**Hand-over after the visit: hollow two-stage cycloidal reducer**

The customer builds small industrial robots and positioners. They need a reducer of this kind for base and arm joints, with the robot's cables running through its centre. It must carry the next link by itself, since they have no room for a separate joint bearing. We would make 5,000 a year, sold to robot builders and through drive dealers, who stock it without grease.

**Ratings**
- 265 N m at 15 rpm, and 1,323 N m momentarily
- Ratio 36.58, clear passage 43 mm
- Thrust 8,820 N; tilting moment 980 N m lasting, 1,960 N m momentary
- Backlash at most 1 minute of arc
- 5,000 hours at rated torque and speed
- Turns endlessly, in any position, indoors

**Room and mass**
- At most 105 mm long and 11.5 kg, input parts included
- Behind the mounting face there is room 40 mm deep and 155 mm in diameter
- The link must clear the fixed housing's front by at least 4 mm

**Given interfaces**
- Host: 182 mm h7 register, twelve M6 bolts at 30 degree steps on a 169 mm circle, fitted from the output side. An AS568-163 O-ring seals the joint.
- Link: eight M8 threads on a 116 mm circle, and a 6 mm locating pin on a 99 mm circle.
- Cable tube: flange in a recess 66 mm across and 8 mm deep, four M3 threads on a 55 mm circle, 47 mm spigot bore.
- Motor: 550 W, with brake and encoder, and a pinion of module 1.25 at 20 degrees. The customer sets its position to suit our input. Their motor flange can be bored to support our input and closes that side.

Grease goes in from the output side after fitting.

The maker is an ordinary drive builder: sheet work, grinding, gear cutting, milling, turning, broaching, presses and assembly in house. Castings, forgings, plastics, heat treatment, plating, bearings and special grinding come from suppliers.

## Design

Axial positions run from the output face toward the input.

**1. What the joint must survive**

Rated output power is 265 × 15 × π/30 = 416 W, so a 550 W motor leaves room for losses down to 76% efficiency. The momentary torque is five times the rated one. It sizes the crank bearings, while the momentary tilting moment sizes the main bearings.

**2. Cranks beside the passage, and how many**

A crank on the centre line would need its bearings and eccentrics around the 43 mm passage. I put the cranks outside it, 48 mm from the axis.

Two or three? A third crank would lower the bearing loads. Its 33 mm raceway would also take at least 40 degrees more of the ring from the posts that join the carrier's halves, and add another crank distance to match in both discs. I drew two; step 4 gives their loads.

**3. Teeth that give 36.58**

The discs have 51 lobes and roll on 52 fixed pins. A 57-tooth centre gear drives a 39-tooth gear on each crank:

1 + 52 × 39/57 = 36.579

At module 1 the centre distance is (57 + 39)/2 = 48 mm. Both counts are odd, so two equal gears mesh on opposite sides with their cranks in phase.

The throw is 1 mm. The lobe curve limits it to 72.5/52 = 1.39 mm. Two discs half a turn apart cancel each other's out-of-balance force.

**4. Crank loads at 1,323 N m**

Each disc takes half the torque.
- Direct share on each eccentric: 1,323/2/(2 × 0.048) = 6.9 kN.
- Half the lobe force at its 52 mm lever: 1,323/2/0.052/2 = 6.4 kN.
- With the lobes' radial push, the worst sum is about 15 kN.

Sixteen 5 mm rollers on each 23 mm eccentric bear 20.5 kN: 44 × (1 − 5/28) × 16 × 7.1 × 5, with 7.1 mm of effective length. Each crank turns in two 12 × 28 × 12 mm tapered bearings. They see about 11 kN against 15.8 kN. Both kinds have a static safety of about 1.4, which is modest: ISO 76 advises 3 for roller bearings under shock. This stays open: we need bearings more than twice as strong, or the customer's word on a momentary torque of about 600 N m. A third crank alone would raise the safety only to about 2. Larger bearings would eat into the discs and the hold flange. The thinnest rim outside a raceway is already 5.0 mm.

**5. Main bearings that also shut in the pins**

Two thin 127 × 151 × 11 mm angular contact bearings stand back to back, one at each end of the pins. The ball rows are 29.6 mm apart. At 40 degrees the load lines widen this to 29.6 + 2 × 69.5 × tan 40° = 146 mm, so 1,960 N m gives 13.4 kN a row, against 37 kN.

Face to face, the spread would be 87 mm and the load 22.5 kN. The case would also need shoulders outside the bearings. Back to back, the outer rings bear on the grooved ridge and close the pin ends.

**6. A carrier that can be opened**

Carrier and hold flange are C45. Four posts pass through windows in the discs with 2 mm all round: 1 mm for the orbit and 1 mm spare.

Eight M8 screws of class 12.9 at 35 N m give about 35/(0.2 × 0.008) = 22 kN each. Friction at 53 mm radius holds 8 × 22 × 0.12 × 53 = 1,100 N m. The joint passes about half the shock torque, 660 N m. The momentary tilting moment adds 13.4 kN across it, against 8 × 22 × 0.12 = 21 kN. If both peaks coincide, the worst screw needs 660/1,100 + 13.4/21 = 1.2 times its grip, so the taper pins must be shown to carry the rest, or the joint needs more clamping. Two taper pins on unlike circles fix the position, one way round only.

A ground spacer sets the main bearings' preload, and a shim under a circlip sets each crank's. Two jacking threads lift the flange off to change them.

**7. An input in two pieces**

The 78-tooth wheel that meets the motor pinion is 100 mm across; the small gear beside it is 59 mm. In one piece, a 50 mm hob would need nearly 25 mm of run-out between them, and only 40 mm is free behind the mounting face. So the large wheel is separate, shrunk and keyed on. Its 4 mm hub keeps its teeth 3 mm clear of the crank ends.

One 50 × 65 × 7 mm ball bearing sits in the hold flange, the other in the host's motor flange.

**8. Passage, seals and grease**

The discs' 46 mm bores orbit by 1 mm and leave 44 mm. Hold flange and centre gear have 43 mm bores and set the passage. The customer's cables run through it in their own tube; the reducer has no wiring or hoses.

A 140 × 155 × 10 mm lip seal closes the output. The host's O-ring lies in a 158 × 2 mm rebate around the rear bearing. Two M6 ports in the output face take the grease. For the dealer's shelf, the bright steel is dipped in rust-preventive oil.

**9. Making 5,000 a year**

- **Case, carrier, hold flange, discs, input wheel:** forged blanks, since the volume pays for dies and less metal is cut away.
- **Case (42CrMo4):** all 52 grooves broached in one stroke, so their spacing comes from the tool. The bearing seats are ground true to them.
- **Carrier and hold flange:** screwed and pinned together before bearing seats and crank bores are finished, then kept as a pair.
- **Discs (100Cr6):** press-quenched and ground. An outside shop form-grinds the lobes from the raceways.
- **Pins (100Cr6):** cropped from wire, hardened and ground centreless in size classes.
- **Cranks and gears (16MnCr5):** turned, hobbed and carburised; all but the spur gears are then ground on their working seats.
- **Washers, shims, spacer:** blanked or cut, and ground to thickness.
- **Bought:** bearings, roller sets, seal, screws, taper pins, key, circlips, plugs and gaskets.

**10. Assembly and service**

1. Choose discs, carrier pair and cranks whose distances agree, with pins, spacer and shims to suit.
2. Build discs, roller sets, washers and cones on the cranks. The discs' timing holes lie beside different cranks.
3. Press the front cups into the carrier and the whole front main bearing onto it, then press the case over the bearing.
4. Lower in the crank set and slide in the oiled pins.
5. Build up the hold flange with its own bearing parts, the whole rear main bearing, shims and spacer. Press it on, run the screws in snug, drive the taper pins, then tighten crosswise.
6. Press on the spur gears between their circlips, backing each crank through its open grease port.
7. Shrink the large wheel on the centre gear, add its rear bearing, and slide the gear in.
8. Fit seal and plugs, run in, and measure.

To correct a preload, take off the centre gear, spur gears and screws, draw the taper pins and jack off the flange.

**11. Check against the brief**

| Target | Verdict |
|---|---|
| Ratio 36.58 | Met: 36.579 |
| Passage 43 mm | Met: 43 mm |
| 265 N m at 15 rpm from 550 W | To be tested: needs 76% efficiency |
| 1,323 N m momentary | Open: crank bearings calculate to a safety of about 1.4 against 3 advised; to be settled as in step 4, then tested |
| Thrust and tilting moments | To be tested: 13.4 kN a row against 37 kN at the momentary moment. Life under the lasting 980 N m and the thrust together is still to be worked out, as is the carrier's screwed joint when both peaks coincide (step 6) |
| Backlash 1 minute | To be tested: about 0.8 estimated. The spur teeth give at most 0.09/19.5/52 rad = 0.3 |
| 5,000 hours | To be tested: about 6,900 estimated for the crank bearings |
| Length 105 mm | Met: 92 mm |
| Room behind the mounting face, 40 × 155 mm | Met: 36 mm deep, and 140 mm across at the hold flange |
| Link clearance 4 mm | Met to the case: 5 mm. The host's M6 socket heads stand 6 mm high on it, so a link wider than 159 mm needs a relief over them |
| Mass 11.5 kg | To be weighed: I aimed at 9.5 kg, and the pieces add up to about 10.2 kg |
| Host, link, tube and pinion interfaces | Met as given: 182 mm h7, twelve M6 holes on 169 mm; eight M8 on 116 mm, 6 mm pin on 99 mm; 66 × 8 mm recess, four M3 on 55 mm, 47 mm bore; module 1.25 at 20 degrees |
| Endless turning, any position, indoors | Nothing stops the rotation; sealing and greasing in every position to be tested |
| Dry stock, grease from the output side | Met: oil dip and two ports. The link covers the ports unless it has holes over them, so fill before it goes on |

**Weak spots**
- Backlash depends on the outside shop holding the lobes to 0.003 mm, which it has yet to confirm.
- Crank bearing life depends on matched sets, so carrier, flange and discs are not freely interchangeable.
- Between each crank circlip groove and the centre bearing's bore, the hold flange is only 48 − 14.7 − 32.5 = 0.8 mm thick, and 0.5 mm at the rear face, between the bores' chamfers. This needs care in boring and a look after the shock test. Its stress under crank load and circlip thrust must be worked out before release; if it is too high, the centre bearing must be slimmer.

design.py (build123d, millimetres) builds the pieces and their assembly, and ends with product, the parts list, where each made piece names the folder of its shop programs. Its other words: bodies: what moves as one, the first standing still; joins: how the copies of a body hold; joints: a tree, each at 0 in the pose drawn; flexible: thin and springy; loops: pins that close a linkage; couples: gears, screws, belts and cables; order: each copy with the way it comes from, and how far; show: about six seconds of the product at work; stands: false if it is held, hung or bolted down; mounted: what a wall, door or bench holds; part_of: the larger machine; carries: the load of its use; yearly: how many are made in a year; spec: the ratings, loads, sizes and flows of such a product; tolerances: datums, sizes and fits that matter, by piece.

FILE: design.py
"""Hollow two-stage RV cycloidal reducer, frame 27C: 265 N m, ratio 36.58, 43 mm passage.

Along each piece z runs from the output face toward the input, and x through both crankshafts.
"""

from math import acos, cos, hypot, pi, radians, sin, tan

from build123d import *


EDGE = 0.5  # lead-in on seats, bores and hole mouths
SMALL_EDGE = 0.3
UNDERCUT_W, UNDERCUT_R, UNDERCUT_DEPTH = 1.1, 0.5, 0.2  # at ground shoulders
DRILL_POINT = 140
PITCH = {3: 0.5, 6: 1.0, 8: 1.25}
TAP_DRILL = {3: 2.5, 6: 5.0, 8: 6.8}

# Backlash at the output: 0.2 minutes of arc in the cycloid mesh, 0.3 in the roller sets, 0.3 in the spur teeth, none in the splines.

# Cycloid stage
PINS, GROOVE_D, GROOVE_CIRCLE = 52, 4, 145
PIN_D = 3.99  # the middle class; classes from 3.98 to 4.00, 0.002 apart, set the play of the mesh
PIN_CIRCLE = GROOVE_CIRCLE + GROOVE_D - PIN_D
LOBES = PINS - 1
THROW = 1.0
PROFILE_CIRCLE, PROFILE_PIN_D = 144.78, 3.83  # corrected: 0.002 of play on the loaded flanks, 0.035 at tips and roots
MESH_Z = 36.5  # the plane between the discs
DISC_T, DISC_BORE, DISC_EDGE, DISC_GAP = 9, 46, 1, 0.1
DISC_ROOM = 2 * DISC_T + 0.4  # between carrier and hold flange, which guide the discs
TIMING_CIRCLE, TIMING_ANGLE, TIMING_D = 116, 26, 4  # one hole a disc; the two discs' holes lie beside different cranks
WINDOW_PLAY = THROW + 1  # round each post
RIDGE_W, RIDGE_BORE = 19, 145.5  # the case's grooved ridge
RIDGE_FRONT, RIDGE_REAR = MESH_Z - RIDGE_W / 2, MESH_Z + RIDGE_W / 2
PIN_L = RIDGE_W - 0.2

# The eight crank bearings together reach an L10 life of 6,900 h at rated torque and speed.
MAIN_BORE, MAIN_OD, MAIN_INNER_W, MAIN_OUTER_W = 127, 151, 11, 9.5
BALLS, BALL_D, BALL_Z = 48, 8, 5.3  # a row bears 37 kN, and the shock moment gives 13
BALL_R = (MAIN_BORE + MAIN_OD) / 4
TAPER_BORE, TAPER_OD, TAPER_W, CONE_W, CUP_W = 12, 28, 12, 11, 10  # it bears 15.8 kN, and the shock torque gives 11
TAPER_ROLLERS, TAPER_ROLLER_L, TAPER_APEX, CUP_ANGLE, ROLLER_ANGLE = 14, 8.6, 62.5, 12, 2
ROLLERS, ROLLER_D, ROLLER_L = 16, 5, 7.5  # on each eccentric; they bear 20.5 kN, and the shock torque gives 15
ROLLER_PLAY = 0.002  # the sets come in classes, and are chosen to suit raceway and eccentric
CENTRE_BORE, CENTRE_OD, CENTRE_W, CENTRE_BALLS, CENTRE_BALL_D = 50, 65, 7, 24, 4  # ball bearing 6810
CENTRE_BALL_R = (CENTRE_BORE + CENTRE_OD) / 4
MAIN_SEAT, JOURNAL_D, HOST_SEAT = MAIN_BORE + 0.02, TAPER_BORE + 0.01, CENTRE_BORE + 0.01  # m5, m5 and k5
CENTRE_SEAT = CENTRE_BORE - 0.01  # g5: the centre gear slides into the hold flange's bearing as its teeth find the mesh
MAIN_HOUSING, CUP_HOUSING, CENTRE_HOUSING = MAIN_OD - 0.03, TAPER_OD - 0.02, CENTRE_OD - 0.02  # N7
MAIN_SEAT_BAND, JOURNAL_BAND = [-0.005, 0.013], [-0.003, 0.005]  # the limits of m5, from the sizes as drawn
AXIS_ZONE = 0.01  # position of crank bores, raceways, eccentrics and the case's bearing seats, which all guide the same two discs

# Lip seal
SEAL_OD, SEAL_W, SEAL_EDGE = 155, 10, 0.6
SEAL_PRESS = 0.4  # the rubber case's oversize, to ISO 6194
DIMPLE_PAIRS, DIMPLE_CIRCLE, DIMPLE_W, DIMPLE_DEPTH, DIMPLE_STEP, DIMPLE_FIRST = 12, 148.5, 2.5, 0.5, 4.5, 2

# Case
CASE_D, REGISTER_W, CASE_BODY_D = 182, 8.5, 181.6  # the ground h7 register, and the turned rest
CASE_FRONT, CASE_W = 5, 51
CASE_REAR = CASE_FRONT + CASE_W
BOLT_CIRCLE, BOLT_HOLE = 169, 6.6  # ISO 273 medium, for M6
BOLT_ANGLES = range(15, 360, 30)
JACK_ANGLES, EXTRA_ANGLES = BOLT_ANGLES[1::4], (120, 300)
PLAIN_ANGLES = sorted({*BOLT_ANGLES, *EXTRA_ANGLES} - {*JACK_ANGLES})
JACK_M, JACK_DEPTH = 8, 14
ORING_OUT, ORING_DEPTH = 158, 2  # for the host's AS568-163 O-ring, which lies wholly on the case's floor, round the rear bearing

# Carrier
OUTPUT_D, OUTPUT_EDGE = 140, 1
OUTPUT_CIRCLE, OUTPUT_M, OUTPUT_DEPTH = 116, 8, 14
OUTPUT_ANGLES = [22.5 + 45 * k for k in range(8)]
RECESS_D, RECESS_DEPTH, RECESS_FILLET, CARRIER_BORE = 66, 8, 0.4, 47
BORE_LEAD = 1.6  # cone for the O-ring of the host's centre tube
BORE_FLARE = 3  # at the bore's inner end
RELIEF_D, CARRIER_RELIEF, FLANGE_RELIEF = 64, 1, 2.5  # grease rooms on both sides of the discs
TUBE_CIRCLE, TUBE_ANGLES, TUBE_M, TUBE_DEPTH = 55, range(0, 360, 90), 3, 6
LOCATOR_CIRCLE, LOCATOR_ANGLE, LOCATOR_D, LOCATOR_DEPTH = 99, 315, 6, 12  # H7, for an ISO 2338 pin
MARK_CIRCLE, MARK_ANGLE, MARK_D, MARK_DEPTH = 132, 90, 2.5, 2.5
PORT_M, PORT_BORE, PORT_DEPTH, PORT_EDGE = 6, 11, 7.5, 0.9  # grease ports
PLUG_L, GASKET_T = 8, 1
SHOULDER_Z = RIDGE_FRONT - MAIN_INNER_W
FLOOR_Z, POST_TOP = MESH_Z - DISC_ROOM / 2, MESH_Z + DISC_ROOM / 2
POST_ANGLES, POST_SPAN, POST_IN, POST_OUT, POST_CORNER = (60, 120, 240, 300), 42, 35, 61, 6
POCKET_RELIEF_D, POCKET_RELIEF = 22, 0.5  # clears cone and cage

# Hold flange: screwed and pinned to its carrier before their bearing seats and crank bores are finished, and kept with it
FLANGE_REAR, PASSAGE = 63.5, 43
SPACER_T, SPACER_OD = 1.5, 136  # sets the main bearings' preload, and comes off with the hold flange
SPACER_BORE = MAIN_BORE + 2 * EDGE  # clears the ground corner of the seat, as the inner ring's chamfer does
SPACER_Z = RIDGE_REAR + MAIN_INNER_W
FLANGE_SHOULDER = SPACER_Z + SPACER_T
PUSH_CIRCLE, PUSH_ANGLES, PUSH_D = 133, range(30, 360, 120), 3  # pins push spacer and inner ring off through these
SCREW_CIRCLE, SCREW_M, SCREW_L, SCREW_DEPTH = 106, 8, 20, 13.5
SCREW_ANGLES = [post + side for post in POST_ANGLES for side in (-10, 10)]
SCREW_HOLE, SCREW_BORE, SCREW_BORE_DEPTH = 9, 14, 8.5
LIFT_CIRCLE, LIFT_ANGLES, LIFT_M = 82, POST_ANGLES[1::2], 6  # jacking threads over two posts
DOWEL_CIRCLES, DOWEL_ANGLES = (82, 86), POST_ANGLES[::2]  # unlike, so that the flange is pinned one way only
DOWEL_D, DOWEL_L, DOWEL_TAPER, DOWEL_M, DOWEL_THREAD = 6, 28, 1 / 50, 4, 6  # ISO 8736 taper pin, with a thread to draw it
DOWEL_Z, DOWEL_PRESS = FLANGE_REAR - 1 - DOWEL_L, 0.02  # its small end, driven 1 mm home
DOWEL_PILOT, DOWEL_PILOT_END, DOWEL_TAPER_END = 5.8, DOWEL_Z - 5, DOWEL_Z - 3  # a pin at its least size is driven 2.4 further

# Spur stage
MODULE, SUN_TEETH, SPUR_TEETH = 1, 57, 39
WHEEL_MODULE, WHEEL_TEETH = 1.25, 78  # meshes with the host motor's pinion
PRESSURE_ANGLE, BACKLASH = 20, 0.045  # off each wheel's teeth as hobbed; hardening takes part of it back
CRANK_R, CRANK_ANGLES = MODULE * (SUN_TEETH + SPUR_TEETH) / 2, (0, 180)
SPUR_Z, SPUR_W, SPUR_HUB_W, SPUR_RECESS_D = FLANGE_REAR + 3.5, 6, 5, 20
PULLER_CIRCLE, PULLER_D = 27, 3  # two holes for gripper and puller
SPLINE_TEETH = SPUR_TEETH // 3  # so the gear is in time however it goes on
SPLINE_D, SPLINE_MODULE, SPLINE_SHIFT = 11, 0.7, 0.35  # involute spline
HUB_MINOR, HUB_MAJOR, SPLINE_PRESS = 8.8, SPLINE_D - 0.02, 0.01  # tight on the tips, which centre the gear, and on the flanks

# Crankshaft
ECCENTRIC_D, ECCENTRIC_W, NECK_D, NECK_W = 23, DISC_T + DISC_GAP, 20.5, 1.3
FRONT_CHEEK, REAR_CHEEK = MESH_Z - ECCENTRIC_W, MESH_Z + ECCENTRIC_W  # their washers keep the cages off carrier and hold flange
JOURNAL_UNDERCUT = UNDERCUT_R  # so deep that its whole radius lies under the ground journal, and runs out into the cheek
ROLLER_BORE = ECCENTRIC_D + 2 * ROLLER_D
WASHER_T, WASHER_BORE, WASHER_OD = 1.3, 12.2, 27
SHIM_T, SHIM_BORE, SHIM_OD = 0.8, 23, TAPER_OD - 0.2  # sets the tapered bearings' preload
FRONT_CONE, REAR_CONE = FRONT_CHEEK - WASHER_T, REAR_CHEEK + WASHER_T
CRANK_FRONT, JOURNAL_END = FRONT_CONE - CONE_W, REAR_CONE + CONE_W
POCKET_FLOOR, SHIM_Z = FRONT_CONE - TAPER_W, REAR_CONE + TAPER_W
CLIP_T, CLIP_GROOVE_D, CLIP_GROOVE_W = 1, 10.5, 1.1  # DIN 471 11 x 1
BORE_CLIP_T, BORE_GROOVE_D, BORE_GROOVE_W = 1.2, 29.4, 1.3  # DIN 472 28 x 1.2
BORE_CLIP_Z = SHIM_Z + SHIM_T
BORE_GROOVE_Z = BORE_CLIP_Z + BORE_CLIP_T - BORE_GROOVE_W
POCKET_UNDERCUT_D = CUP_HOUSING + 2 * UNDERCUT_DEPTH
CLIP_GROOVES = (SPUR_Z - CLIP_GROOVE_W, SPUR_Z + SPUR_HUB_W)
SPLINE_FRONT, CRANK_REAR = SPUR_Z - 3.5, SPUR_Z + SPUR_HUB_W + 2.5
SPOT_D, SPOT_DEPTH = 3, 2.6  # 60 degree centres for grinding
WAIST_D, WAIST_R = 7.7, 1.5  # the hob runs out into it
WAIST_END = SPLINE_FRONT + WAIST_R
WAIST = (WAIST_D, (JOURNAL_END + WAIST_END) / 2, WAIST_END - JOURNAL_END, WAIST_R)

# Centre gear; its large wheel is a piece of its own, since the small one is hobbed and not shaped
CENTRE_FRONT, CENTRE_HUB_D = FLANGE_REAR - CENTRE_W, 53
RING_RELIEF_D, RING_RELIEF_Z = 61, CENTRE_FRONT - 1  # in the hold flange, clear of the bearing's inner ring
SUN_Z, SUN_W = SPUR_Z - 0.5, SPUR_W + 1
SUN_END = SUN_Z + SUN_W
WHEEL_W, WHEEL_HUB_D, WHEEL_HUB_W, WHEEL_FILLET = 6, 64, 4, 1.5  # the hub bears on the small wheel, and keeps the large one clear of the cranks
WHEEL_L, WHEEL_SEAT = WHEEL_HUB_W + WHEEL_W, CENTRE_HUB_D + 0.03  # shrunk on
KEY_W, KEY_L, KEY_SEAT_DEPTH, KEY_WAY_DEPTH = 4, 8, 2.5, 1.8  # DIN 6885 A 4 x 4 x 8
KEY_FLOOR, KEY_Z = CENTRE_HUB_D / 2 - KEY_SEAT_DEPTH, SUN_END + 5.5
HOST_SEAT_Z = SUN_END + WHEEL_L + 1.5
CENTRE_REAR = HOST_SEAT_Z + CENTRE_W

# Ratings, in N m, N, rpm and W
RATED_TORQUE, SHOCK_TORQUE, RATED_SPEED, MOTOR_POWER = 265, 1323, 15, 550
THRUST, SHOCK_MOMENT = 8820, 1960  # the lasting tilting moment is half as much
LOAD_ARM = 200
INPUT_TURNS = PINS * SPUR_TEETH / SUN_TEETH  # against the carrier, for one turn of the output
INPUT_TORQUE = MOTOR_POWER / (RATED_SPEED * INPUT_TURNS * pi / 30)  # what the host's motor gives

CRANK_LINE = 22.5
STAND = Location((0, -CASE_FRONT, CASE_D / 2), (-90, 0, 0)) * Rot(0, 0, -CRANK_LINE)

UP = (Align.CENTER, Align.CENTER, Align.MIN)


def polar(radius, angle):
    return radius * cos(radians(angle)), radius * sin(radians(angle))


def on_circle(diameter, angles, z=0):
    return [(*polar(diameter / 2, angle), z) for angle in angles]


def dowel_places(z=0):
    return [(*polar(circle / 2, angle), z) for circle, angle in zip(DOWEL_CIRCLES, DOWEL_ANGLES)]


def dowel_bore(z):
    """Diameter and place of the tapered hole that runs through hold flange and post."""
    return DOWEL_D - DOWEL_PRESS + (z - DOWEL_Z) * DOWEL_TAPER, z


def chamfered(corners):
    """Points (r, z) of a half section whose corners are (diameter, z) or (diameter, z, chamfer)."""
    points = []
    for k, (d, z, *edge) in enumerate(corners):
        if not edge:
            points.append((d / 2, z))
            continue
        for other in (corners[k - 1], corners[(k + 1) % len(corners)]):
            dr, dz = (other[0] - d) / 2, other[1] - z
            points.append((d / 2 + edge[0] * dr / hypot(dr, dz), z + edge[0] * dz / hypot(dr, dz)))
    return points


def half_section(corners):
    with BuildSketch(Plane.XZ) as section:
        with BuildLine():
            Polyline(*chamfered(corners), close=True)
        make_face()
    return section.sketch


def ring_section(bore, outside, width, edge=0):
    corners = [(bore, 0), (outside, 0), (outside, width), (bore, width)]
    return half_section([(*corner, edge) for corner in corners] if edge else corners)


def round_groove(floor_d, z, width, radius=UNDERCUT_R):
    with BuildSketch(Plane.XZ) as section:
        with Locations((floor_d / 2, z)):
            RectangleRounded(4, width, radius, align=(Align.MIN, Align.CENTER))
    return section.sketch


def undercut(seat_d, shoulder_z, side, depth=UNDERCUT_DEPTH):
    """Floor, middle and width of the groove at a shoulder; side is where the seat lies."""
    return seat_d - 2 * depth, shoulder_z + side * UNDERCUT_W / 2, UNDERCUT_W


def hole_form(steps):
    """The room of a stepped hole along +z, from its (diameter, z) steps."""
    start, end = ([(0, z)] if d else [] for d, z in (steps[0], steps[-1]))
    with BuildPart() as form:
        revolve(half_section([*start, *steps, *end]), Axis.Z)
    return form.part


def mouth(d, z=0, edge=EDGE):
    return [(d + 2 * edge, z), (d, z + edge)]


def far_mouth(d, z, edge=EDGE):
    return [(d, z - edge), (d + 2 * edge, z)]


def point_length(d):
    return d / 2 / tan(radians(DRILL_POINT / 2))


def pilot_depth(m, depth):
    return depth + 3 * PITCH[m]


def blind_hole(d, depth, edge=EDGE):
    return hole_form([*(mouth(d, 0, edge) if edge else [(d, 0)]), (d, depth), (0, depth + point_length(d))])


def tapped_hole(m, depth):
    pilot, end = TAP_DRILL[m], pilot_depth(m, depth)
    return hole_form([*mouth(m, 0, SMALL_EDGE), (m, depth), (pilot, depth), (pilot, end), (0, end + point_length(pilot))])


def tip_diameter(module, teeth):
    return module * (teeth + 2)


def all_round(tooth, count):
    """The face inside so many copies of one tooth's curve."""
    with BuildSketch() as outline:
        make_face([Rot(0, 0, 360 * k / count) * edge for k in range(count) for edge in tooth.edges()])
    return outline.sketch


def involute_teeth(module, teeth, tip_d, shift=0, backlash=BACKLASH):
    """Outline of a wheel with round roots and a tooth on +x."""
    alpha, pitch_r = radians(PRESSURE_ANGLE), module * teeth / 2
    root_r = pitch_r + (shift - 1.25) * module
    foot_r = max(root_r + module / 4, pitch_r * cos(alpha))

    def half_tooth(r):
        lean = acos(pitch_r * cos(alpha) / r)
        thickness = module * (pi / 2 + 2 * shift * tan(alpha)) - backlash
        return (thickness / 2 / pitch_r + tan(alpha) - alpha - tan(lean) + lean) * 180 / pi

    radii, step = (foot_r, (foot_r + tip_d / 2) / 2, tip_d / 2), 360 / teeth
    rising, falling = ([polar(r, side * half_tooth(r)) for r in radii] for side in (-1, 1))
    with BuildLine() as tooth:
        ThreePointArc(*rising)
        ThreePointArc(rising[-1], (tip_d / 2, 0), falling[-1])
        ThreePointArc(*falling[::-1])
        ThreePointArc(falling[0], polar(root_r, step / 2), polar(foot_r, step - half_tooth(foot_r)))
    return all_round(tooth.line, teeth)


def hub_spline():
    with BuildSketch() as outline:
        add(involute_teeth(SPLINE_MODULE, SPLINE_TEETH, HUB_MAJOR, SPLINE_SHIFT, backlash=SPLINE_PRESS))
        Circle(HUB_MINOR / 2)
    return outline.sketch


def cycloid_point(lobe, outside=0):
    """A point of the disc's profile, or so far outside it. Whole values of lobe are roots; the first lies on +x."""
    t, r = 2 * pi * lobe / LOBES, PROFILE_CIRCLE / 2
    nx, ny = r * cos(t) - THROW * PINS * cos(PINS * t), r * sin(t) - THROW * PINS * sin(PINS * t)
    inward = (PROFILE_PIN_D / 2 - outside) / hypot(nx, ny)
    return r * cos(t) - THROW * cos(PINS * t) - inward * nx, r * sin(t) - THROW * sin(PINS * t) - inward * ny


def post_outline(grown=0):
    """One post, lying on +x: a sector of a ring with round corners."""
    with BuildSketch() as outline:
        Circle(POST_OUT)
        Circle(POST_IN, mode=Mode.SUBTRACT)
        Polygon((0, 0), polar(2 * POST_OUT, -POST_SPAN / 2), polar(2 * POST_OUT, POST_SPAN / 2), align=None, mode=Mode.INTERSECT)
        fillet(outline.vertices(), POST_CORNER)
        if grown:
            offset(amount=grown)
    return outline.sketch


def posts(z, grown=0):
    return [Pos(0, 0, z) * Rot(0, 0, angle) * post_outline(grown).face() for angle in POST_ANGLES]


def make_case():
    register_z, seal_end, oring_z = CASE_REAR - REGISTER_W, CASE_FRONT + SEAL_W, CASE_REAR - ORING_DEPTH
    pilot, thread_end = TAP_DRILL[JACK_M], CASE_FRONT + JACK_DEPTH
    bolt_hole = hole_form([*mouth(BOLT_HOLE, CASE_FRONT), *far_mouth(BOLT_HOLE, CASE_REAR, SMALL_EDGE)])
    jack_hole = hole_form([*mouth(JACK_M, CASE_FRONT, 0.1), (JACK_M, thread_end), (pilot, thread_end), *far_mouth(pilot, CASE_REAR, 0.2)])
    with BuildPart() as case:
        revolve(half_section([
            (CASE_BODY_D, CASE_FRONT, EDGE), (CASE_BODY_D, register_z - EDGE), (CASE_D, register_z), (CASE_D, CASE_REAR, EDGE),
            (ORING_OUT, CASE_REAR), (ORING_OUT, oring_z), (MAIN_HOUSING, oring_z, SMALL_EDGE), (MAIN_HOUSING, RIDGE_REAR),
            (RIDGE_BORE, RIDGE_REAR), (RIDGE_BORE, RIDGE_FRONT), (MAIN_HOUSING, RIDGE_FRONT),
            (MAIN_HOUSING, seal_end, EDGE), (SEAL_OD, seal_end), (SEAL_OD, CASE_FRONT, SEAL_EDGE),
        ]), Axis.Z)
        with BuildSketch(Plane.XY.offset(RIDGE_FRONT)):
            with PolarLocations(GROOVE_CIRCLE / 2, PINS):
                Circle(GROOVE_D / 2)
        extrude(amount=RIDGE_W, mode=Mode.SUBTRACT)
        with Locations(*on_circle(BOLT_CIRCLE, PLAIN_ANGLES)):
            add(bolt_hole, mode=Mode.SUBTRACT)
        with Locations(*on_circle(BOLT_CIRCLE, JACK_ANGLES)):
            add(jack_hole, mode=Mode.SUBTRACT)
    return case.part


def make_carrier():
    relief_z, undercut_end, bore_end = POCKET_FLOOR - POCKET_RELIEF, POCKET_FLOOR + BORE_GROOVE_W, FLOOR_Z - CARRIER_RELIEF
    port_and_pocket = hole_form([
        *mouth(PORT_BORE, 0, PORT_EDGE), (PORT_BORE, PORT_DEPTH), (PORT_M, PORT_DEPTH), (PORT_M, relief_z), (POCKET_RELIEF_D, relief_z),
        (POCKET_RELIEF_D, POCKET_FLOOR), (POCKET_UNDERCUT_D, POCKET_FLOOR), (POCKET_UNDERCUT_D, undercut_end), (CUP_HOUSING, undercut_end),
        *far_mouth(CUP_HOUSING, FLOOR_Z),
    ])
    dowel_hole = hole_form([
        (0, DOWEL_PILOT_END - point_length(DOWEL_PILOT)), (DOWEL_PILOT, DOWEL_PILOT_END), (DOWEL_PILOT, DOWEL_TAPER_END),
        dowel_bore(DOWEL_TAPER_END), dowel_bore(POST_TOP),
    ])
    holes = [
        (port_and_pocket, on_circle(2 * CRANK_R, CRANK_ANGLES)),
        (dowel_hole, dowel_places()),
        (tapped_hole(OUTPUT_M, OUTPUT_DEPTH), on_circle(OUTPUT_CIRCLE, OUTPUT_ANGLES)),
        (tapped_hole(TUBE_M, TUBE_DEPTH), on_circle(TUBE_CIRCLE, TUBE_ANGLES, RECESS_DEPTH)),
        (blind_hole(LOCATOR_D, LOCATOR_DEPTH), on_circle(LOCATOR_CIRCLE, [LOCATOR_ANGLE])),
        (blind_hole(MARK_D, MARK_DEPTH, 0), on_circle(MARK_CIRCLE, [MARK_ANGLE])),
    ]
    screw_hole = tapped_hole(SCREW_M, SCREW_DEPTH)
    with BuildPart() as carrier:
        revolve(half_section([
            (RECESS_D, 0, EDGE), (OUTPUT_D, 0, OUTPUT_EDGE), (OUTPUT_D, SHOULDER_Z, SMALL_EDGE), (MAIN_SEAT, SHOULDER_Z),
            (MAIN_SEAT, FLOOR_Z, EDGE), (RELIEF_D, FLOOR_Z), (RELIEF_D, bore_end), (CARRIER_BORE + 2 * EDGE, bore_end), (CARRIER_BORE, bore_end - BORE_FLARE),
            (CARRIER_BORE, RECESS_DEPTH + BORE_LEAD), (CARRIER_BORE + 2 * EDGE, RECESS_DEPTH), (RECESS_D, RECESS_DEPTH),
        ]), Axis.Z)
        fillet(carrier.edges().filter_by(GeomType.CIRCLE).filter_by_position(Axis.Z, RECESS_DEPTH, RECESS_DEPTH + 0.1).sort_by(SortBy.RADIUS)[-1], RECESS_FILLET)
        extrude(posts(FLOOR_Z), DISC_ROOM, dir=(0, 0, 1))
        for form, places in holes:
            with Locations(*places):
                add(form, mode=Mode.SUBTRACT)
        with Locations(*on_circle(SCREW_CIRCLE, SCREW_ANGLES, POST_TOP)):
            add(screw_hole, rotation=(180, 0, 0), mode=Mode.SUBTRACT)
    return carrier.part


def make_hold_flange():
    groove_end, head_z = BORE_GROOVE_Z + BORE_GROOVE_W, FLANGE_REAR - SCREW_BORE_DEPTH
    crank_bore = hole_form([
        *mouth(CUP_HOUSING, POST_TOP), (CUP_HOUSING, BORE_GROOVE_Z), (BORE_GROOVE_D, BORE_GROOVE_Z),
        (BORE_GROOVE_D, groove_end), (CUP_HOUSING, groove_end), *far_mouth(CUP_HOUSING, FLANGE_REAR),
    ])
    screw_hole = hole_form([*mouth(SCREW_HOLE, POST_TOP, SMALL_EDGE), (SCREW_HOLE, head_z), (SCREW_BORE, head_z), *far_mouth(SCREW_BORE, FLANGE_REAR)])
    holes = [
        (crank_bore, on_circle(2 * CRANK_R, CRANK_ANGLES)),
        (screw_hole, on_circle(SCREW_CIRCLE, SCREW_ANGLES)),
        (hole_form([dowel_bore(POST_TOP), *far_mouth(*dowel_bore(FLANGE_REAR))]), dowel_places()),
        (hole_form([*mouth(LIFT_M, POST_TOP, SMALL_EDGE), *far_mouth(LIFT_M, FLANGE_REAR, SMALL_EDGE)]), on_circle(LIFT_CIRCLE, LIFT_ANGLES)),
        (hole_form([(PUSH_D, FLANGE_SHOULDER), (PUSH_D, FLANGE_REAR)]), on_circle(PUSH_CIRCLE, PUSH_ANGLES)),
    ]
    with BuildPart() as flange:
        revolve(half_section([
            (PASSAGE, POST_TOP + FLANGE_RELIEF, EDGE), (RELIEF_D, POST_TOP + FLANGE_RELIEF), (RELIEF_D, POST_TOP),
            (MAIN_SEAT, POST_TOP, EDGE), (MAIN_SEAT, FLANGE_SHOULDER), (OUTPUT_D, FLANGE_SHOULDER, SMALL_EDGE),
            (OUTPUT_D, FLANGE_REAR, EDGE), (CENTRE_HOUSING, FLANGE_REAR, EDGE), (CENTRE_HOUSING, CENTRE_FRONT),
            (RING_RELIEF_D, CENTRE_FRONT), (RING_RELIEF_D, RING_RELIEF_Z), (PASSAGE, RING_RELIEF_Z, EDGE),
        ]), Axis.Z)
        for form, places in holes:
            with Locations(*places):
                add(form, mode=Mode.SUBTRACT)
    return flange.part


def make_cycloid_disc():
    spots = [(1 - cos(pi * k / 24)) / 2 for k in range(25)]
    centre_hole = hole_form([*mouth(DISC_BORE, 0, DISC_EDGE), *far_mouth(DISC_BORE, DISC_T, DISC_EDGE)])
    raceway = hole_form([*mouth(ROLLER_BORE, 0, SMALL_EDGE), *far_mouth(ROLLER_BORE, DISC_T, SMALL_EDGE)])
    with BuildLine() as lobe:
        Spline(*[cycloid_point(spot) for spot in spots])
    with BuildPart() as disc:
        extrude(all_round(lobe.line, LOBES), DISC_T)  # form-ground from the raceways after hardening
        extrude(posts(0, WINDOW_PLAY), DISC_T, dir=(0, 0, 1), mode=Mode.SUBTRACT)
        add(centre_hole, mode=Mode.SUBTRACT)
        with Locations(*on_circle(2 * CRANK_R, CRANK_ANGLES)):
            add(raceway, mode=Mode.SUBTRACT)
        with Locations(*on_circle(TIMING_CIRCLE, [TIMING_ANGLE])):
            Hole(TIMING_D / 2)
    return disc.part


def make_ring_pin():
    """Ground in classes, and chosen to suit the case and discs of each reducer."""
    with BuildPart() as pin:
        Cylinder(PIN_D / 2, PIN_L, align=UP)
        chamfer(pin.edges().filter_by(GeomType.CIRCLE), SMALL_EDGE)
    return pin.part


def make_crankshaft():
    spline = involute_teeth(SPLINE_MODULE, SPLINE_TEETH, SPLINE_D + SPLINE_MODULE / 4, SPLINE_SHIFT, backlash=0)
    front_undercut, rear_undercut = (undercut(JOURNAL_D, z, side, JOURNAL_UNDERCUT) for z, side in ((FRONT_CHEEK, -1), (REAR_CHEEK, 1)))
    with BuildPart() as crank:
        for side, z in ((-1, FRONT_CHEEK), (1, MESH_Z)):
            with Locations((side * THROW, 0, z)):
                Cylinder(ECCENTRIC_D / 2, ECCENTRIC_W, align=UP)
        rims = crank.edges().filter_by(GeomType.CIRCLE).sort_by(Axis.Z)
        chamfer([rims[0], rims[-1]], SMALL_EDGE)
        revolve(half_section([
            (0, CRANK_FRONT + SPOT_DEPTH), (SPOT_D, CRANK_FRONT), (JOURNAL_D, CRANK_FRONT, EDGE), (JOURNAL_D, JOURNAL_END, EDGE),
            (CLIP_GROOVE_D, JOURNAL_END), (SPLINE_D, SPLINE_FRONT), (SPLINE_D, CRANK_REAR, EDGE),
            (SPOT_D, CRANK_REAR), (0, CRANK_REAR - SPOT_DEPTH),
        ]), Axis.Z)
        for groove in (front_undercut, (NECK_D, MESH_Z, NECK_W), rear_undercut, WAIST):
            revolve(round_groove(*groove), Axis.Z, mode=Mode.SUBTRACT)
        with BuildSketch(Plane.XY.offset(SPLINE_FRONT)):
            Circle(SPLINE_D)
            add(spline, mode=Mode.SUBTRACT)
        extrude(amount=CRANK_REAR - SPLINE_FRONT, mode=Mode.SUBTRACT)
        with BuildSketch(*[Plane.XY.offset(z) for z in CLIP_GROOVES]):
            Circle(SPLINE_D)
            Circle(CLIP_GROOVE_D / 2, mode=Mode.SUBTRACT)
        extrude(amount=CLIP_GROOVE_W, mode=Mode.SUBTRACT)
    return crank.part


def tooth_gaps(module, teeth, z):
    outline = involute_teeth(module, teeth, tip_diameter(module, teeth) + module / 4)
    with BuildSketch(Plane.XY.offset(z)) as gaps:
        Circle(tip_diameter(module, teeth))
        add(outline, mode=Mode.SUBTRACT)
    return gaps.sketch


def make_spur_gear():
    tip_d = tip_diameter(MODULE, SPUR_TEETH)
    with BuildPart() as gear:
        revolve(half_section([
            (0, 0), (tip_d, 0, SMALL_EDGE), (tip_d, SPUR_W, SMALL_EDGE), (SPUR_RECESS_D, SPUR_W), (SPUR_RECESS_D, SPUR_HUB_W), (0, SPUR_HUB_W),
        ]), Axis.Z)
        extrude(tooth_gaps(MODULE, SPUR_TEETH, 0), SPUR_W, mode=Mode.SUBTRACT)
        extrude(hub_spline(), SPUR_W, dir=(0, 0, 1), mode=Mode.SUBTRACT)
        add(hole_form(mouth(HUB_MINOR, 0, SMALL_EDGE)), mode=Mode.SUBTRACT)
        with Locations(*on_circle(PULLER_CIRCLE, CRANK_ANGLES, SPUR_W)):
            CounterSinkHole(PULLER_D / 2, PULLER_D / 2 + EDGE, counter_sink_angle=90)
    return gear.part


def key_outline():
    with BuildSketch(Plane.YZ.offset(KEY_FLOOR)) as outline:
        with Locations((0, KEY_Z)):
            SlotOverall(KEY_L, KEY_W, rotation=90)
    return outline.sketch


def make_centre_gear():
    sun_d = tip_diameter(MODULE, SUN_TEETH)
    with BuildPart() as gear:
        revolve(half_section([
            (PASSAGE, CENTRE_FRONT, EDGE), (CENTRE_SEAT, CENTRE_FRONT, EDGE), (CENTRE_SEAT, FLANGE_REAR), (CENTRE_HUB_D, FLANGE_REAR),
            (CENTRE_HUB_D, SUN_Z), (sun_d, SUN_Z, EDGE), (sun_d, SUN_END), (WHEEL_SEAT, SUN_END), (WHEEL_SEAT, HOST_SEAT_Z, SMALL_EDGE),
            (HOST_SEAT, HOST_SEAT_Z), (HOST_SEAT, CENTRE_REAR, EDGE), (PASSAGE, CENTRE_REAR, EDGE),
        ]), Axis.Z)
        for groove in (undercut(CENTRE_SEAT, FLANGE_REAR, -1), undercut(WHEEL_SEAT, SUN_END, 1), undercut(HOST_SEAT, HOST_SEAT_Z, 1)):
            revolve(round_groove(*groove), Axis.Z, mode=Mode.SUBTRACT)
        extrude(tooth_gaps(MODULE, SUN_TEETH, SUN_Z), SUN_W, mode=Mode.SUBTRACT)
        extrude(key_outline(), KEY_W, mode=Mode.SUBTRACT)
    return gear.part


def make_input_wheel():
    tip_d = tip_diameter(WHEEL_MODULE, WHEEL_TEETH)
    with BuildPart() as wheel:
        revolve(half_section([
            (CENTRE_HUB_D, 0, EDGE), (WHEEL_HUB_D, 0, EDGE), (WHEEL_HUB_D, WHEEL_HUB_W), (tip_d, WHEEL_HUB_W, EDGE),
            (tip_d, WHEEL_L, EDGE), (CENTRE_HUB_D, WHEEL_L, EDGE),
        ]), Axis.Z)
        rims = wheel.edges().filter_by(GeomType.CIRCLE).filter_by_position(Axis.Z, WHEEL_HUB_W - 0.1, WHEEL_HUB_W + 0.1)
        fillet(rims.sort_by(SortBy.RADIUS)[0], WHEEL_FILLET)
        extrude(tooth_gaps(WHEEL_MODULE, WHEEL_TEETH, WHEEL_HUB_W), WHEEL_W, mode=Mode.SUBTRACT)
        Box(CENTRE_HUB_D / 2 + KEY_WAY_DEPTH, KEY_W, WHEEL_L, align=(Align.MIN, Align.CENTER, Align.MIN), mode=Mode.SUBTRACT)
    return wheel.part


def make_wheel_key():
    with BuildPart() as key:
        extrude(key_outline(), KEY_W)
    return key.part


def plain_ring(bore, outside, width):
    with BuildPart() as ring:
        revolve(ring_section(bore, outside, width), Axis.Z)
    return ring.part


def make_thrust_washer():
    return plain_ring(WASHER_BORE, WASHER_OD, WASHER_T)


def make_cup_shim():
    return plain_ring(SHIM_BORE, SHIM_OD, SHIM_T)


def make_preload_spacer():
    return plain_ring(SPACER_BORE, SPACER_OD, SPACER_T)


def make_main_bearing_inner():
    """Inner ring with its balls and cage; z = 0 is the side toward the pins."""
    low, high = 2 * BALL_R - BALL_D + 0.6, 2 * BALL_R - 3
    with BuildPart() as ring:
        revolve(half_section([(MAIN_BORE, 0, EDGE), (low, 0), (low, BALL_Z), (high, BALL_Z), (high, MAIN_INNER_W), (MAIN_BORE, MAIN_INNER_W, EDGE)]), Axis.Z)
        with Locations((0, 0, BALL_Z)):
            Torus(BALL_R, BALL_D / 2 - 0.1, mode=Mode.SUBTRACT)
        with BuildSketch(Plane.XY.offset(BALL_Z)):
            Circle(BALL_R + 0.8)
            Circle(BALL_R - 0.8, mode=Mode.SUBTRACT)
        extrude(amount=BALL_D / 2 + 0.8, both=True)
        with Locations((0, 0, BALL_Z)), PolarLocations(BALL_R, BALLS, 180 / BALLS):
            Sphere(BALL_D / 2)
    return ring.part


def make_main_bearing_outer():
    """Its high shoulder keeps the pins in."""
    high, low = 2 * BALL_R + 3, 2 * BALL_R + BALL_D - 0.4
    with BuildPart() as ring:
        revolve(half_section([(high, 0), (MAIN_OD, 0, EDGE), (MAIN_OD, MAIN_OUTER_W, SMALL_EDGE), (low, MAIN_OUTER_W), (low, BALL_Z), (high, BALL_Z)]), Axis.Z)
        with Locations((0, 0, BALL_Z)):
            Torus(BALL_R, BALL_D / 2 + 0.03, mode=Mode.SUBTRACT)
    return ring.part


def taper_d(angle, z):
    """Diameter at z of a cone that shares the tapered bearing's apex."""
    return 2 * (TAPER_APEX - z) * tan(radians(angle))


def make_taper_cone():
    """Cone with its rollers and cage; z = 0 is its back face."""
    axis_angle, race_angle = CUP_ANGLE - ROLLER_ANGLE, CUP_ANGLE - 2 * ROLLER_ANGLE + 0.2
    near, back_rib, front_rib = 53, 1.4, 10.3
    far = near + TAPER_ROLLER_L
    with BuildPart() as cone:
        revolve(half_section([
            (TAPER_BORE, 0, SMALL_EDGE), (20, 0), (20, back_rib), (taper_d(race_angle, back_rib), back_rib),
            (taper_d(race_angle, front_rib), front_rib), (16, front_rib), (16, CONE_W), (TAPER_BORE, CONE_W, SMALL_EDGE),
        ]), Axis.Z)
        with Locations((0, 0, TAPER_APEX)), PolarLocations(0, TAPER_ROLLERS, 180 / TAPER_ROLLERS), Locations(Rot(0, 180 - axis_angle, 0) * Pos(0, 0, near)):
            Cone(near * tan(radians(ROLLER_ANGLE)), far * tan(radians(ROLLER_ANGLE)), far - near, align=UP)
        revolve(half_section([(taper_d(axis_angle, z) + out, z) for out, z in ((0.6, 1.2), (1.8, 1.2), (1.8, CONE_W), (0.6, CONE_W))]), Axis.Z)
    return cone.part


def make_taper_cup():
    front, play = TAPER_W - CUP_W, 0.04
    with BuildPart() as cup:
        revolve(half_section([
            (taper_d(CUP_ANGLE, front) + play, front), (TAPER_OD, front, SMALL_EDGE), (TAPER_OD, TAPER_W, SMALL_EDGE), (taper_d(CUP_ANGLE, TAPER_W) + play, TAPER_W),
        ]), Axis.Z)
    return cup.part


def make_roller_set():
    pitch_d = ECCENTRIC_D + ROLLER_D
    with BuildPart() as cage:
        revolve(ring_section(pitch_d - 4, pitch_d + 3, DISC_T), Axis.Z)
        with Locations((0, 0, DISC_T / 2)):
            Cylinder(pitch_d / 2 + 0.5, ROLLER_L, mode=Mode.SUBTRACT)
            with PolarLocations(pitch_d / 2, ROLLERS):
                Cylinder((ROLLER_D - ROLLER_PLAY / 2) / 2, ROLLER_L)
    return cage.part


def make_centre_bearing_inner():
    with BuildPart() as ring:
        revolve(ring_section(CENTRE_BORE, CENTRE_BORE + 5, CENTRE_W, SMALL_EDGE), Axis.Z)
        with Locations((0, 0, CENTRE_W / 2)):
            Torus(CENTRE_BALL_R, CENTRE_BALL_D / 2 + 0.03, mode=Mode.SUBTRACT)
    return ring.part


def make_centre_bearing_outer():
    """Outer ring with its balls and cage."""
    with BuildPart() as ring:
        revolve(ring_section(CENTRE_OD - 5, CENTRE_OD, CENTRE_W, SMALL_EDGE), Axis.Z)
        with Locations((0, 0, CENTRE_W / 2)):
            Torus(CENTRE_BALL_R, CENTRE_BALL_D / 2 - 0.1, mode=Mode.SUBTRACT)
        with BuildSketch(Plane.XY.offset(CENTRE_W / 2)):
            Circle(CENTRE_BALL_R + 0.7)
            Circle(CENTRE_BALL_R - 0.7, mode=Mode.SUBTRACT)
        extrude(amount=0.5, both=True)
        with Locations((0, 0, CENTRE_W / 2)), PolarLocations(CENTRE_BALL_R, CENTRE_BALLS, 180 / CENTRE_BALLS):
            Sphere(CENTRE_BALL_D / 2)
    return ring.part


def make_lip_seal():
    """Rubber-cased seal with a dust lip, and a main lip under its garter spring."""
    face_in, face_out, lip_z, spring_d = OUTPUT_D + 4.4, SEAL_OD - 1.6, 6.5, 1.6
    with BuildPart() as seal:
        revolve(half_section([
            (face_in, 0), (face_out, 0), (SEAL_OD + SEAL_PRESS, 1.2), (SEAL_OD + SEAL_PRESS, SEAL_W - 1), (SEAL_OD, SEAL_W),
            (face_out - 2, SEAL_W), (face_out - 2, 2.2),
            (face_in + 1, 2.2), (face_in, lip_z), (face_in, lip_z + 1.4), (OUTPUT_D + 2, lip_z + 1.4), (OUTPUT_D - 0.4, lip_z),
            (OUTPUT_D + 2.4, 2.8), (OUTPUT_D, 1.2), (OUTPUT_D, 0.7), (face_in - 1, 1.2),
        ]), Axis.Z)
        with Locations((0, 0, lip_z)):
            Torus(face_in / 2 + 0.3, spring_d / 2)
        with BuildSketch():
            with PolarLocations(DIMPLE_CIRCLE / 2, DIMPLE_PAIRS, DIMPLE_FIRST), GridLocations(0, DIMPLE_STEP, 1, 2):
                Rectangle(DIMPLE_W, DIMPLE_W)
        extrude(amount=DIMPLE_DEPTH, mode=Mode.SUBTRACT)
    return seal.part


def cap_screw(m, length, head_d, key):
    with BuildPart() as screw:
        revolve(half_section([(0, -length), (m, -length, 0.6), (m, 0), (head_d, 0), (head_d, m, m / 12), (0, m)]), Axis.Z)
        with BuildSketch(Plane.XY.offset(m)):
            RegularPolygon(key / 2, 6, major_radius=False)
        extrude(amount=-0.55 * m, mode=Mode.SUBTRACT)
        add(hole_form([(0, 0.45 * m - point_length(0.9 * key)), (0.9 * key, 0.45 * m)]), mode=Mode.SUBTRACT)
        add(hole_form(far_mouth(0.95 * key, m, 0.14 * key)), mode=Mode.SUBTRACT)
    return screw.part


def make_carrier_screw():
    return cap_screw(SCREW_M, SCREW_L, 13, 6)


def make_port_screw():
    return cap_screw(PORT_M, PLUG_L, 10, 5)


def make_port_gasket():
    return plain_ring(6.2, 9.9, GASKET_T)


def make_dowel():
    thread_end = DOWEL_L - DOWEL_THREAD
    with BuildPart() as dowel:
        revolve(half_section([
            (0, 0), (DOWEL_D, 0, EDGE), (DOWEL_D + DOWEL_L * DOWEL_TAPER, DOWEL_L, SMALL_EDGE), (DOWEL_M, DOWEL_L),
            (DOWEL_M, thread_end), (0, thread_end - point_length(DOWEL_M)),
        ]), Axis.Z)
    return dowel.part


def circlip(groove_d, thickness, back, lug, eye_d, gap, side):
    """A tapered ring with two eyes, open toward +y. side: 1 on a shaft, -1 in a bore."""
    groove_r, lug_r = groove_d / 2, groove_d / 2 + side * (lug / 2 + 0.1)
    spread = (gap + lug) / 2 / lug_r * 180 / pi
    circles = [(groove_r, 0), (groove_r + side * 0.75 * back, -side * back / 4)]
    with BuildPart() as clip:
        with BuildSketch():
            for (radius, y), mode in zip(sorted(circles, reverse=True), (Mode.ADD, Mode.SUBTRACT)):
                with Locations((0, y)):
                    Circle(radius, mode=mode)
            Polygon((0, 0), polar(groove_d, 90 - spread), polar(groove_d, 90 + spread), align=None, mode=Mode.SUBTRACT)
            with Locations(polar(lug_r, 90 - spread), polar(lug_r, 90 + spread)):
                Circle(lug / 2)
                Circle(eye_d / 2, mode=Mode.SUBTRACT)
        extrude(amount=thickness)
    return clip.part


def make_gear_circlip():
    return circlip(CLIP_GROOVE_D, CLIP_T, back=1.8, lug=3.2, eye_d=1.5, gap=1, side=1)


def make_bore_circlip():
    return circlip(BORE_GROOVE_D, BORE_CLIP_T, back=2.9, lug=4.8, eye_d=2, gap=5, side=-1)


def at(z=0, x=0, y=0, turn=0, flip=False):
    """The place of a piece in the standing reducer; flip turns its z toward the output."""
    return STAND * Location((x, y, z), (180 if flip else 0, 0, turn))


def spot(z, x=0):
    return [round(v, 4) for v in at(z, x).position]


def copies(name, *numbers):
    return [f"{name}-{n}" for n in numbers]

CRANKS = (CRANK_R, -CRANK_R)
FRONT_DISC_Z, REAR_DISC_Z = MESH_Z - DISC_GAP / 2 - DISC_T, MESH_Z + DISC_GAP / 2

if __name__ == "__main__":
    disc, pin, crank, spur = make_cycloid_disc(), make_ring_pin(), make_crankshaft(), make_spur_gear()
    main_inner, main_outer = make_main_bearing_inner(), make_main_bearing_outer()
    centre_inner, centre_outer = make_centre_bearing_inner(), make_centre_bearing_outer()
    cone, cup, rollers = make_taper_cone(), make_taper_cup(), make_roller_set()
    washer, shim, gear_clip, bore_clip = make_thrust_washer(), make_cup_shim(), make_gear_circlip(), make_bore_circlip()
    screw, dowel, plug, gasket = make_carrier_screw(), make_dowel(), make_port_screw(), make_port_gasket()
    main_places = [at(RIDGE_FRONT, flip=True), at(RIDGE_REAR)]
    taper_places = [at(z, x, flip=z < MESH_Z) for x in CRANKS for z in (FRONT_CONE, REAR_CONE)]
    centre_places = [at(CENTRE_FRONT), at(HOST_SEAT_Z)]
    assembly = Compound(children=[
        at() * make_case(),  # Case-1
        at() * make_carrier(),  # Carrier-1
        at() * make_hold_flange(),  # Hold flange-1
        at(FRONT_DISC_Z, -THROW, turn=180) * disc,  # Cycloid disc-1
        at(REAR_DISC_Z, THROW) * disc,  # Cycloid disc-2
        *[at(MESH_Z - PIN_L / 2, *polar(PIN_CIRCLE / 2, 360 * k / PINS)) * pin for k in range(PINS)],  # Ring pin
        *[at(0, x) * crank for x in CRANKS],  # Crankshaft
        *[at(SPUR_Z, x) * spur for x in CRANKS],  # Spur gear
        at() * make_centre_gear(),  # Centre gear-1
        at(SUN_END) * make_input_wheel(),  # Input wheel-1
        at() * make_wheel_key(),  # Wheel key-1
        *[at(z, x) * washer for x in CRANKS for z in (FRONT_CONE, REAR_CHEEK)],  # Thrust washer
        *[at(SHIM_Z, x) * shim for x in CRANKS],  # Cup shim
        at(SPACER_Z) * make_preload_spacer(),  # Preload spacer-1
        *[place * main_inner for place in main_places],  # Main bearing inner
        *[place * main_outer for place in main_places],  # Main bearing outer
        *[place * cone for place in taper_places],  # Taper cone
        *[place * cup for place in taper_places],  # Taper cup
        *[at(z, x + throw) * rollers for x in CRANKS for z, throw in ((FRONT_DISC_Z, -THROW), (REAR_DISC_Z, THROW))],  # Roller set
        *[place * centre_inner for place in centre_places],  # Centre bearing inner
        *[place * centre_outer for place in centre_places],  # Centre bearing outer
        at(CASE_FRONT) * make_lip_seal(),  # Lip seal-1
        *[at(z, x, y) * screw for x, y, z in on_circle(SCREW_CIRCLE, SCREW_ANGLES, FLANGE_REAR - SCREW_BORE_DEPTH)],  # Carrier screw
        *[at(z, x, y) * dowel for x, y, z in dowel_places(DOWEL_Z)],  # Dowel
        *[at(z, x) * gear_clip for x in CRANKS for z in (SPUR_Z - CLIP_T, SPUR_Z + SPUR_HUB_W)],  # Gear circlip
        *[at(BORE_CLIP_Z, x) * bore_clip for x in CRANKS],  # Bore circlip
        *[at(PORT_DEPTH - GASKET_T, x) * gasket for x in CRANKS],  # Port gasket
        *[at(PORT_DEPTH - GASKET_T, x, flip=True) * plug for x in CRANKS],  # Port screw
    ])

REAR, FRONT = [0, 1, 0], [0, -1, 0]
KEY_SIDE = [cos(radians(CRANK_LINE)), 0, sin(radians(CRANK_LINE))]
RING_PINS = copies("Ring pin", *range(1, PINS + 1))
CARRIER_SCREWS = copies("Carrier screw", *range(1, len(SCREW_ANGLES) + 1))
JOURNALS = [[JOURNAL_D / 2, 0, z] for z in (FRONT_CONE - CONE_W / 2, REAR_CONE + CONE_W / 2)]
BEARING_STEEL = {"material": "bearing steel 100Cr6", "finish": "steel"}
MAIN_BEARING = {"bought": f"thin angular contact ball bearing {MAIN_BORE} x {MAIN_OD} x {MAIN_INNER_W}, 40 degrees", **BEARING_STEEL}
TAPER_BEARING = {"bought": f"tapered roller bearing {TAPER_BORE} x {TAPER_OD} x {TAPER_W}", **BEARING_STEEL}
CENTRE_BEARING = {"bought": f"ball bearing 6810 C4, {CENTRE_BORE} x {CENTRE_OD} x {CENTRE_W}", **BEARING_STEEL}  # the fits take 0.023 of its play


def put(names, side=REAR, travel=100):
    return {"put": names, "from": side, "travel": travel}


def close_axes(places, diameter, size):
    return [{"at": [x, 0, z], "d": diameter, "size": size, "position": AXIS_ZONE} for x, z in places]


def carrier_half(z):
    """The close sizes of carrier or hold flange; its bearing seat and crank bores lie at z."""
    return {"features": [{"at": [0, MAIN_SEAT / 2, z], "size": MAIN_SEAT_BAND}, *close_axes([(x, z) for x in CRANKS], CUP_HOUSING, "H6")]}


product = {
    "name": "Hollow RV cycloidal reducer, frame 27C",
    "yearly": 5000,
    "part_of": "industrial robot",
    "stands": False,
    "mounted": ["Case-1", "Centre bearing outer-2"],  # the host's motor flange takes both; motor, pinion, brake, encoder and cables are the host's
    # It is shipped without grease, its bright steel under rust-preventive oil: the host's centre tube and motor flange close the grease room.
    "pieces": {
        "Case": {"folder": "case", "material": "alloy steel 42CrMo4", "finish": "bright steel"},
        "Carrier": {"folder": "carrier", "material": "steel C45", "finish": "bright steel"},
        "Hold flange": {"folder": "hold_flange", "material": "steel C45", "finish": "bright steel"},
        "Cycloid disc": {"folder": "cycloid_disc", **BEARING_STEEL},
        "Ring pin": {"folder": "ring_pin", **BEARING_STEEL},
        "Crankshaft": {"folder": "crankshaft", "material": "case-hardening steel 16MnCr5", "finish": "steel"},
        "Spur gear": {"folder": "spur_gear", "material": "case-hardening steel 16MnCr5", "finish": "steel"},
        "Centre gear": {"folder": "centre_gear", "material": "case-hardening steel 16MnCr5", "finish": "steel"},
        "Input wheel": {"folder": "input_wheel", "material": "case-hardening steel 16MnCr5", "finish": "steel"},
        "Thrust washer": {"folder": "thrust_washer", "material": "steel C45", "finish": "steel"},
        "Cup shim": {"folder": "cup_shim", "material": "spring steel", "finish": "steel"},
        "Preload spacer": {"folder": "preload_spacer", "material": "steel C45", "finish": "steel"},
        "Main bearing inner": MAIN_BEARING,
        "Main bearing outer": MAIN_BEARING,
        "Taper cone": TAPER_BEARING,
        "Taper cup": TAPER_BEARING,
        "Roller set": {"bought": f"needle roller and cage bearing K {ECCENTRIC_D} x {ROLLER_BORE} x {DISC_T}", **BEARING_STEEL},
        "Centre bearing inner": CENTRE_BEARING,
        "Centre bearing outer": CENTRE_BEARING,
        "Lip seal": {"bought": f"radial shaft seal TC {OUTPUT_D} x {SEAL_OD} x {SEAL_W} NBR", "material": "rubber NBR", "finish": "black rubber", "grams": 45},
        "Carrier screw": {"bought": f"ISO4762 M{SCREW_M}x{SCREW_L}", "finish": "blackened steel"},  # class 12.9 with a DIN 267-27 locking coat, at 35 N m, which the name leaves out
        "Dowel": {"bought": f"taper pin with inside thread ISO 8736 {DOWEL_D} x {DOWEL_L}", "material": "steel C45", "finish": "steel"},
        "Wheel key": {"bought": f"parallel key DIN 6885 A {KEY_W} x {KEY_W} x {KEY_L}", "material": "steel C45", "finish": "steel"},
        "Gear circlip": {"bought": f"circlip DIN 471 {SPLINE_D} x {CLIP_T}", "material": "spring steel", "finish": "blackened steel", "flexible": True},
        "Bore circlip": {"bought": f"circlip DIN 472 {TAPER_OD} x {BORE_CLIP_T}", "material": "spring steel", "finish": "blackened steel", "flexible": True},
        "Port gasket": {"bought": "sealing washer DIN 7603 A 6 x 10", "material": "copper", "finish": "copper"},
        "Port screw": {"bought": f"ISO4762 M{PORT_M}x{PLUG_L}", "finish": "blackened steel"},
    },
    "bodies": {
        "case": ["Case-1", "Lip seal-1", *RING_PINS, *copies("Main bearing outer", 1, 2), "Centre bearing outer-2"],
        "carrier": [
            "Carrier-1", "Hold flange-1", "Preload spacer-1", "Centre bearing outer-1", *CARRIER_SCREWS, *copies("Taper cup", 1, 2, 3, 4),
            *[f"{name}-{n}" for name in ("Main bearing inner", "Dowel", "Cup shim", "Bore circlip", "Port gasket", "Port screw") for n in (1, 2)],
        ],
        "centre gear": ["Centre gear-1", "Input wheel-1", "Wheel key-1", *copies("Centre bearing inner", 1, 2)],
        **{f"crank {k}": [
            f"Crankshaft-{k}", f"Spur gear-{k}",
            *[f"{name}-{n}" for name in ("Roller set", "Thrust washer", "Taper cone", "Gear circlip") for n in (2 * k - 1, 2 * k)],
        ] for k in (1, 2)},
        "front disc": ["Cycloid disc-1"],
        "rear disc": ["Cycloid disc-2"],
    },
    "joins": [
        ["Lip seal-1", "Case-1", "press"],
        *[[ring, "Case-1", "press"] for ring in copies("Main bearing outer", 1, 2)],
        ["Main bearing inner-1", "Carrier-1", "press"],
        ["Main bearing inner-2", "Hold flange-1", "press"],
        *[[dowel, half, "press"] for dowel in copies("Dowel", 1, 2) for half in ("Carrier-1", "Hold flange-1")],
        *[[f"Spur gear-{n}", f"Crankshaft-{n}", "press"] for n in (1, 2)],
        *[[f"Taper cone-{n}", f"Crankshaft-{(n + 1) // 2}", "press"] for n in (1, 2, 3, 4)],
        *[[f"Taper cup-{n}", "Carrier-1" if n % 2 else "Hold flange-1", "press"] for n in (1, 2, 3, 4)],
        *[[f"Gear circlip-{n}", f"Crankshaft-{(n + 1) // 2}", "snap"] for n in (1, 2, 3, 4)],
        *[[clip, "Hold flange-1", "snap"] for clip in copies("Bore circlip", 1, 2)],
        ["Centre bearing outer-1", "Hold flange-1", "press"],
        ["Input wheel-1", "Centre gear-1", "press"],
        ["Centre bearing inner-2", "Centre gear-1", "press"],
    ],
    "joints": [
        {"name": "output", "type": "hinge", "on": "case", "moves": "carrier", "at": spot(MESH_Z), "axis": REAR},
        {"name": "input", "type": "hinge", "on": "carrier", "moves": "centre gear", "at": spot(CENTRE_FRONT + CENTRE_W / 2), "axis": REAR},
        {"name": "crank 1", "type": "hinge", "on": "carrier", "moves": "crank 1", "at": spot(MESH_Z, CRANK_R), "axis": REAR},
        {"name": "crank 2", "type": "hinge", "on": "carrier", "moves": "crank 2", "at": spot(MESH_Z, -CRANK_R), "axis": REAR},
        {"name": "front disc", "type": "hinge", "on": "crank 1", "moves": "front disc", "at": spot(FRONT_DISC_Z + DISC_T / 2, CRANK_R - THROW), "axis": REAR},
        {"name": "rear disc", "type": "hinge", "on": "crank 1", "moves": "rear disc", "at": spot(REAR_DISC_Z + DISC_T / 2, CRANK_R + THROW), "axis": REAR},
    ],
    "loops": [
        {"between": ["front disc", "crank 2"], "at": spot(FRONT_DISC_Z + DISC_T / 2, -CRANK_R - THROW), "axis": REAR},
        {"between": ["rear disc", "crank 2"], "at": spot(REAR_DISC_Z + DISC_T / 2, -CRANK_R + THROW), "axis": REAR},
    ],
    # Input and cranks are counted against the carrier; against the case the ratio is 1 + 52 x 39 / 57 = 36.58.
    "couples": [
        {"follows": "crank 1", "drive": "input", "ratio": -SUN_TEETH / SPUR_TEETH, "between": ["Spur gear-1", "Centre gear-1"]},
        {"follows": "crank 2", "drive": "input", "ratio": -SUN_TEETH / SPUR_TEETH, "between": ["Spur gear-2", "Centre gear-1"]},
        {"follows": "output", "drive": "crank 1", "ratio": -1 / PINS, "between": ["Cycloid disc-2", "Ring pin-1"]},
    ],
    "order": [
        {"put": ["Carrier-1"]},
        put(copies("Taper cup", 1, 3)),  # the tapered bearings come apart: cups are pressed into their bores, cones onto the cranks
        put(["Main bearing inner-1", "Main bearing outer-1"]),
        put(["Case-1"]),
        {"group": "crank set", "steps": [
            {"put": ["Cycloid disc-1"]},
            put(copies("Roller set", 1, 3)),
            put(copies("Crankshaft", 1, 2)),
            put(copies("Roller set", 2, 4)),
            put(["Cycloid disc-2"]),
            put(copies("Thrust washer", 2, 4)),
            put(copies("Taper cone", 2, 4)),
            put(copies("Thrust washer", 1, 3), FRONT),
            put(copies("Taper cone", 1, 3), FRONT),
        ]},
        put(["@crank set"]),
        put(RING_PINS),
        {"group": "flange set", "steps": [
            {"put": ["Hold flange-1"]},
            put(["Centre bearing inner-1", "Centre bearing outer-1"]),
            put(copies("Bore circlip", 1, 2)),
            put(copies("Cup shim", 1, 2), FRONT),
            put(copies("Taper cup", 2, 4), FRONT),  # down to the shims, with the flange's rear face on the anvil
            put(["Preload spacer-1"], FRONT),
            put(["Main bearing inner-2", "Main bearing outer-2"], FRONT),
        ]},
        put(["@flange set"]),  # its cups find the cones, and clock it
        put(CARRIER_SCREWS),  # snug, so that the flange lies on the posts; tightened crosswise once the pins are home
        put(copies("Dowel", 1, 2)),
        put(copies("Gear circlip", 1, 3)),
        put(copies("Spur gear", 1, 2)),  # the press backs each crank through its open grease port
        put(copies("Gear circlip", 2, 4)),
        {"group": "input set", "steps": [
            {"put": ["Centre gear-1"]},
            put(["Wheel key-1"], KEY_SIDE, travel=20),
            put(["Input wheel-1"]),
            put(["Centre bearing inner-2", "Centre bearing outer-2"]),
        ]},
        put(["@input set"]),
        put(["Lip seal-1"], FRONT),
        put(copies("Port gasket", 1, 2), FRONT),
        put(copies("Port screw", 1, 2), FRONT),
    ],
    "tolerances": {
        "Case": {
            "datums": [[BOLT_CIRCLE / 2, 0, CASE_REAR], [*polar(RIDGE_BORE / 2, 180 / PINS), MESH_Z]],
            "features": close_axes([(0, RIDGE_FRONT - BALL_Z), (0, RIDGE_REAR + BALL_Z)], MAIN_HOUSING, "H6"),
        },
        "Carrier": carrier_half(FRONT_CONE - TAPER_W / 2),
        "Hold flange": carrier_half(REAR_CONE + TAPER_W / 2),
        "Cycloid disc": {
            "datums": [[0, DISC_BORE / 2 + 2 * DISC_EDGE, 0], *[[x, ROLLER_BORE / 2, DISC_T / 2] for x in CRANKS]],
            "features": close_axes([(x, DISC_T / 2) for x in CRANKS], ROLLER_BORE, "JS5"),
        },
        "Crankshaft": {
            "datums": [JOURNALS[0], [0, JOURNAL_D / 2 + 2, FRONT_CHEEK]],
            "features": [
                *[{"at": journal, "size": JOURNAL_BAND} for journal in JOURNALS],
                *close_axes([(side * THROW, MESH_Z + side * ECCENTRIC_W / 2) for side in (-1, 1)], ECCENTRIC_D, "js5"),
            ],
        },
        "together": [["Carrier", "Hold flange"]],
    },
    "show": [
        {"move": {"input": 360}, "seconds": 1.5},
        {"move": {"input": 180 * INPUT_TURNS}, "seconds": 2.5},
        {"move": {"input": 0}, "seconds": 2.5},
    ],
    "carries": [{"on": ["Carrier-1"], "newtons": THRUST, "way": REAR}],
    "spec": {
        "size": [CASE_D, 92, CASE_D],
        "grams": 9500,
        "mates": [["Case-1", f"PCD {BOLT_CIRCLE}"], ["Carrier-1", f"PCD {OUTPUT_CIRCLE}"], ["Carrier-1", f"M{OUTPUT_M}"]],
        # The motor is the host's, not a piece; one turn of the input gives 10.1 degrees
        "work": [{"drive": "input", "by": "motor", "out": "output", "travel": 10, "newtons": 1000 * RATED_TORQUE, "rated": 1000 * INPUT_TORQUE}],
        "loads": [
            {"joint": "output", "newton_metres": SHOCK_TORQUE},
            {"on": "Carrier-1", "newtons": 1000 * SHOCK_MOMENT / LOAD_ARM, "way": [0, 0, -1], "at": spot(MESH_Z - LOAD_ARM)},
        ],
    },
}
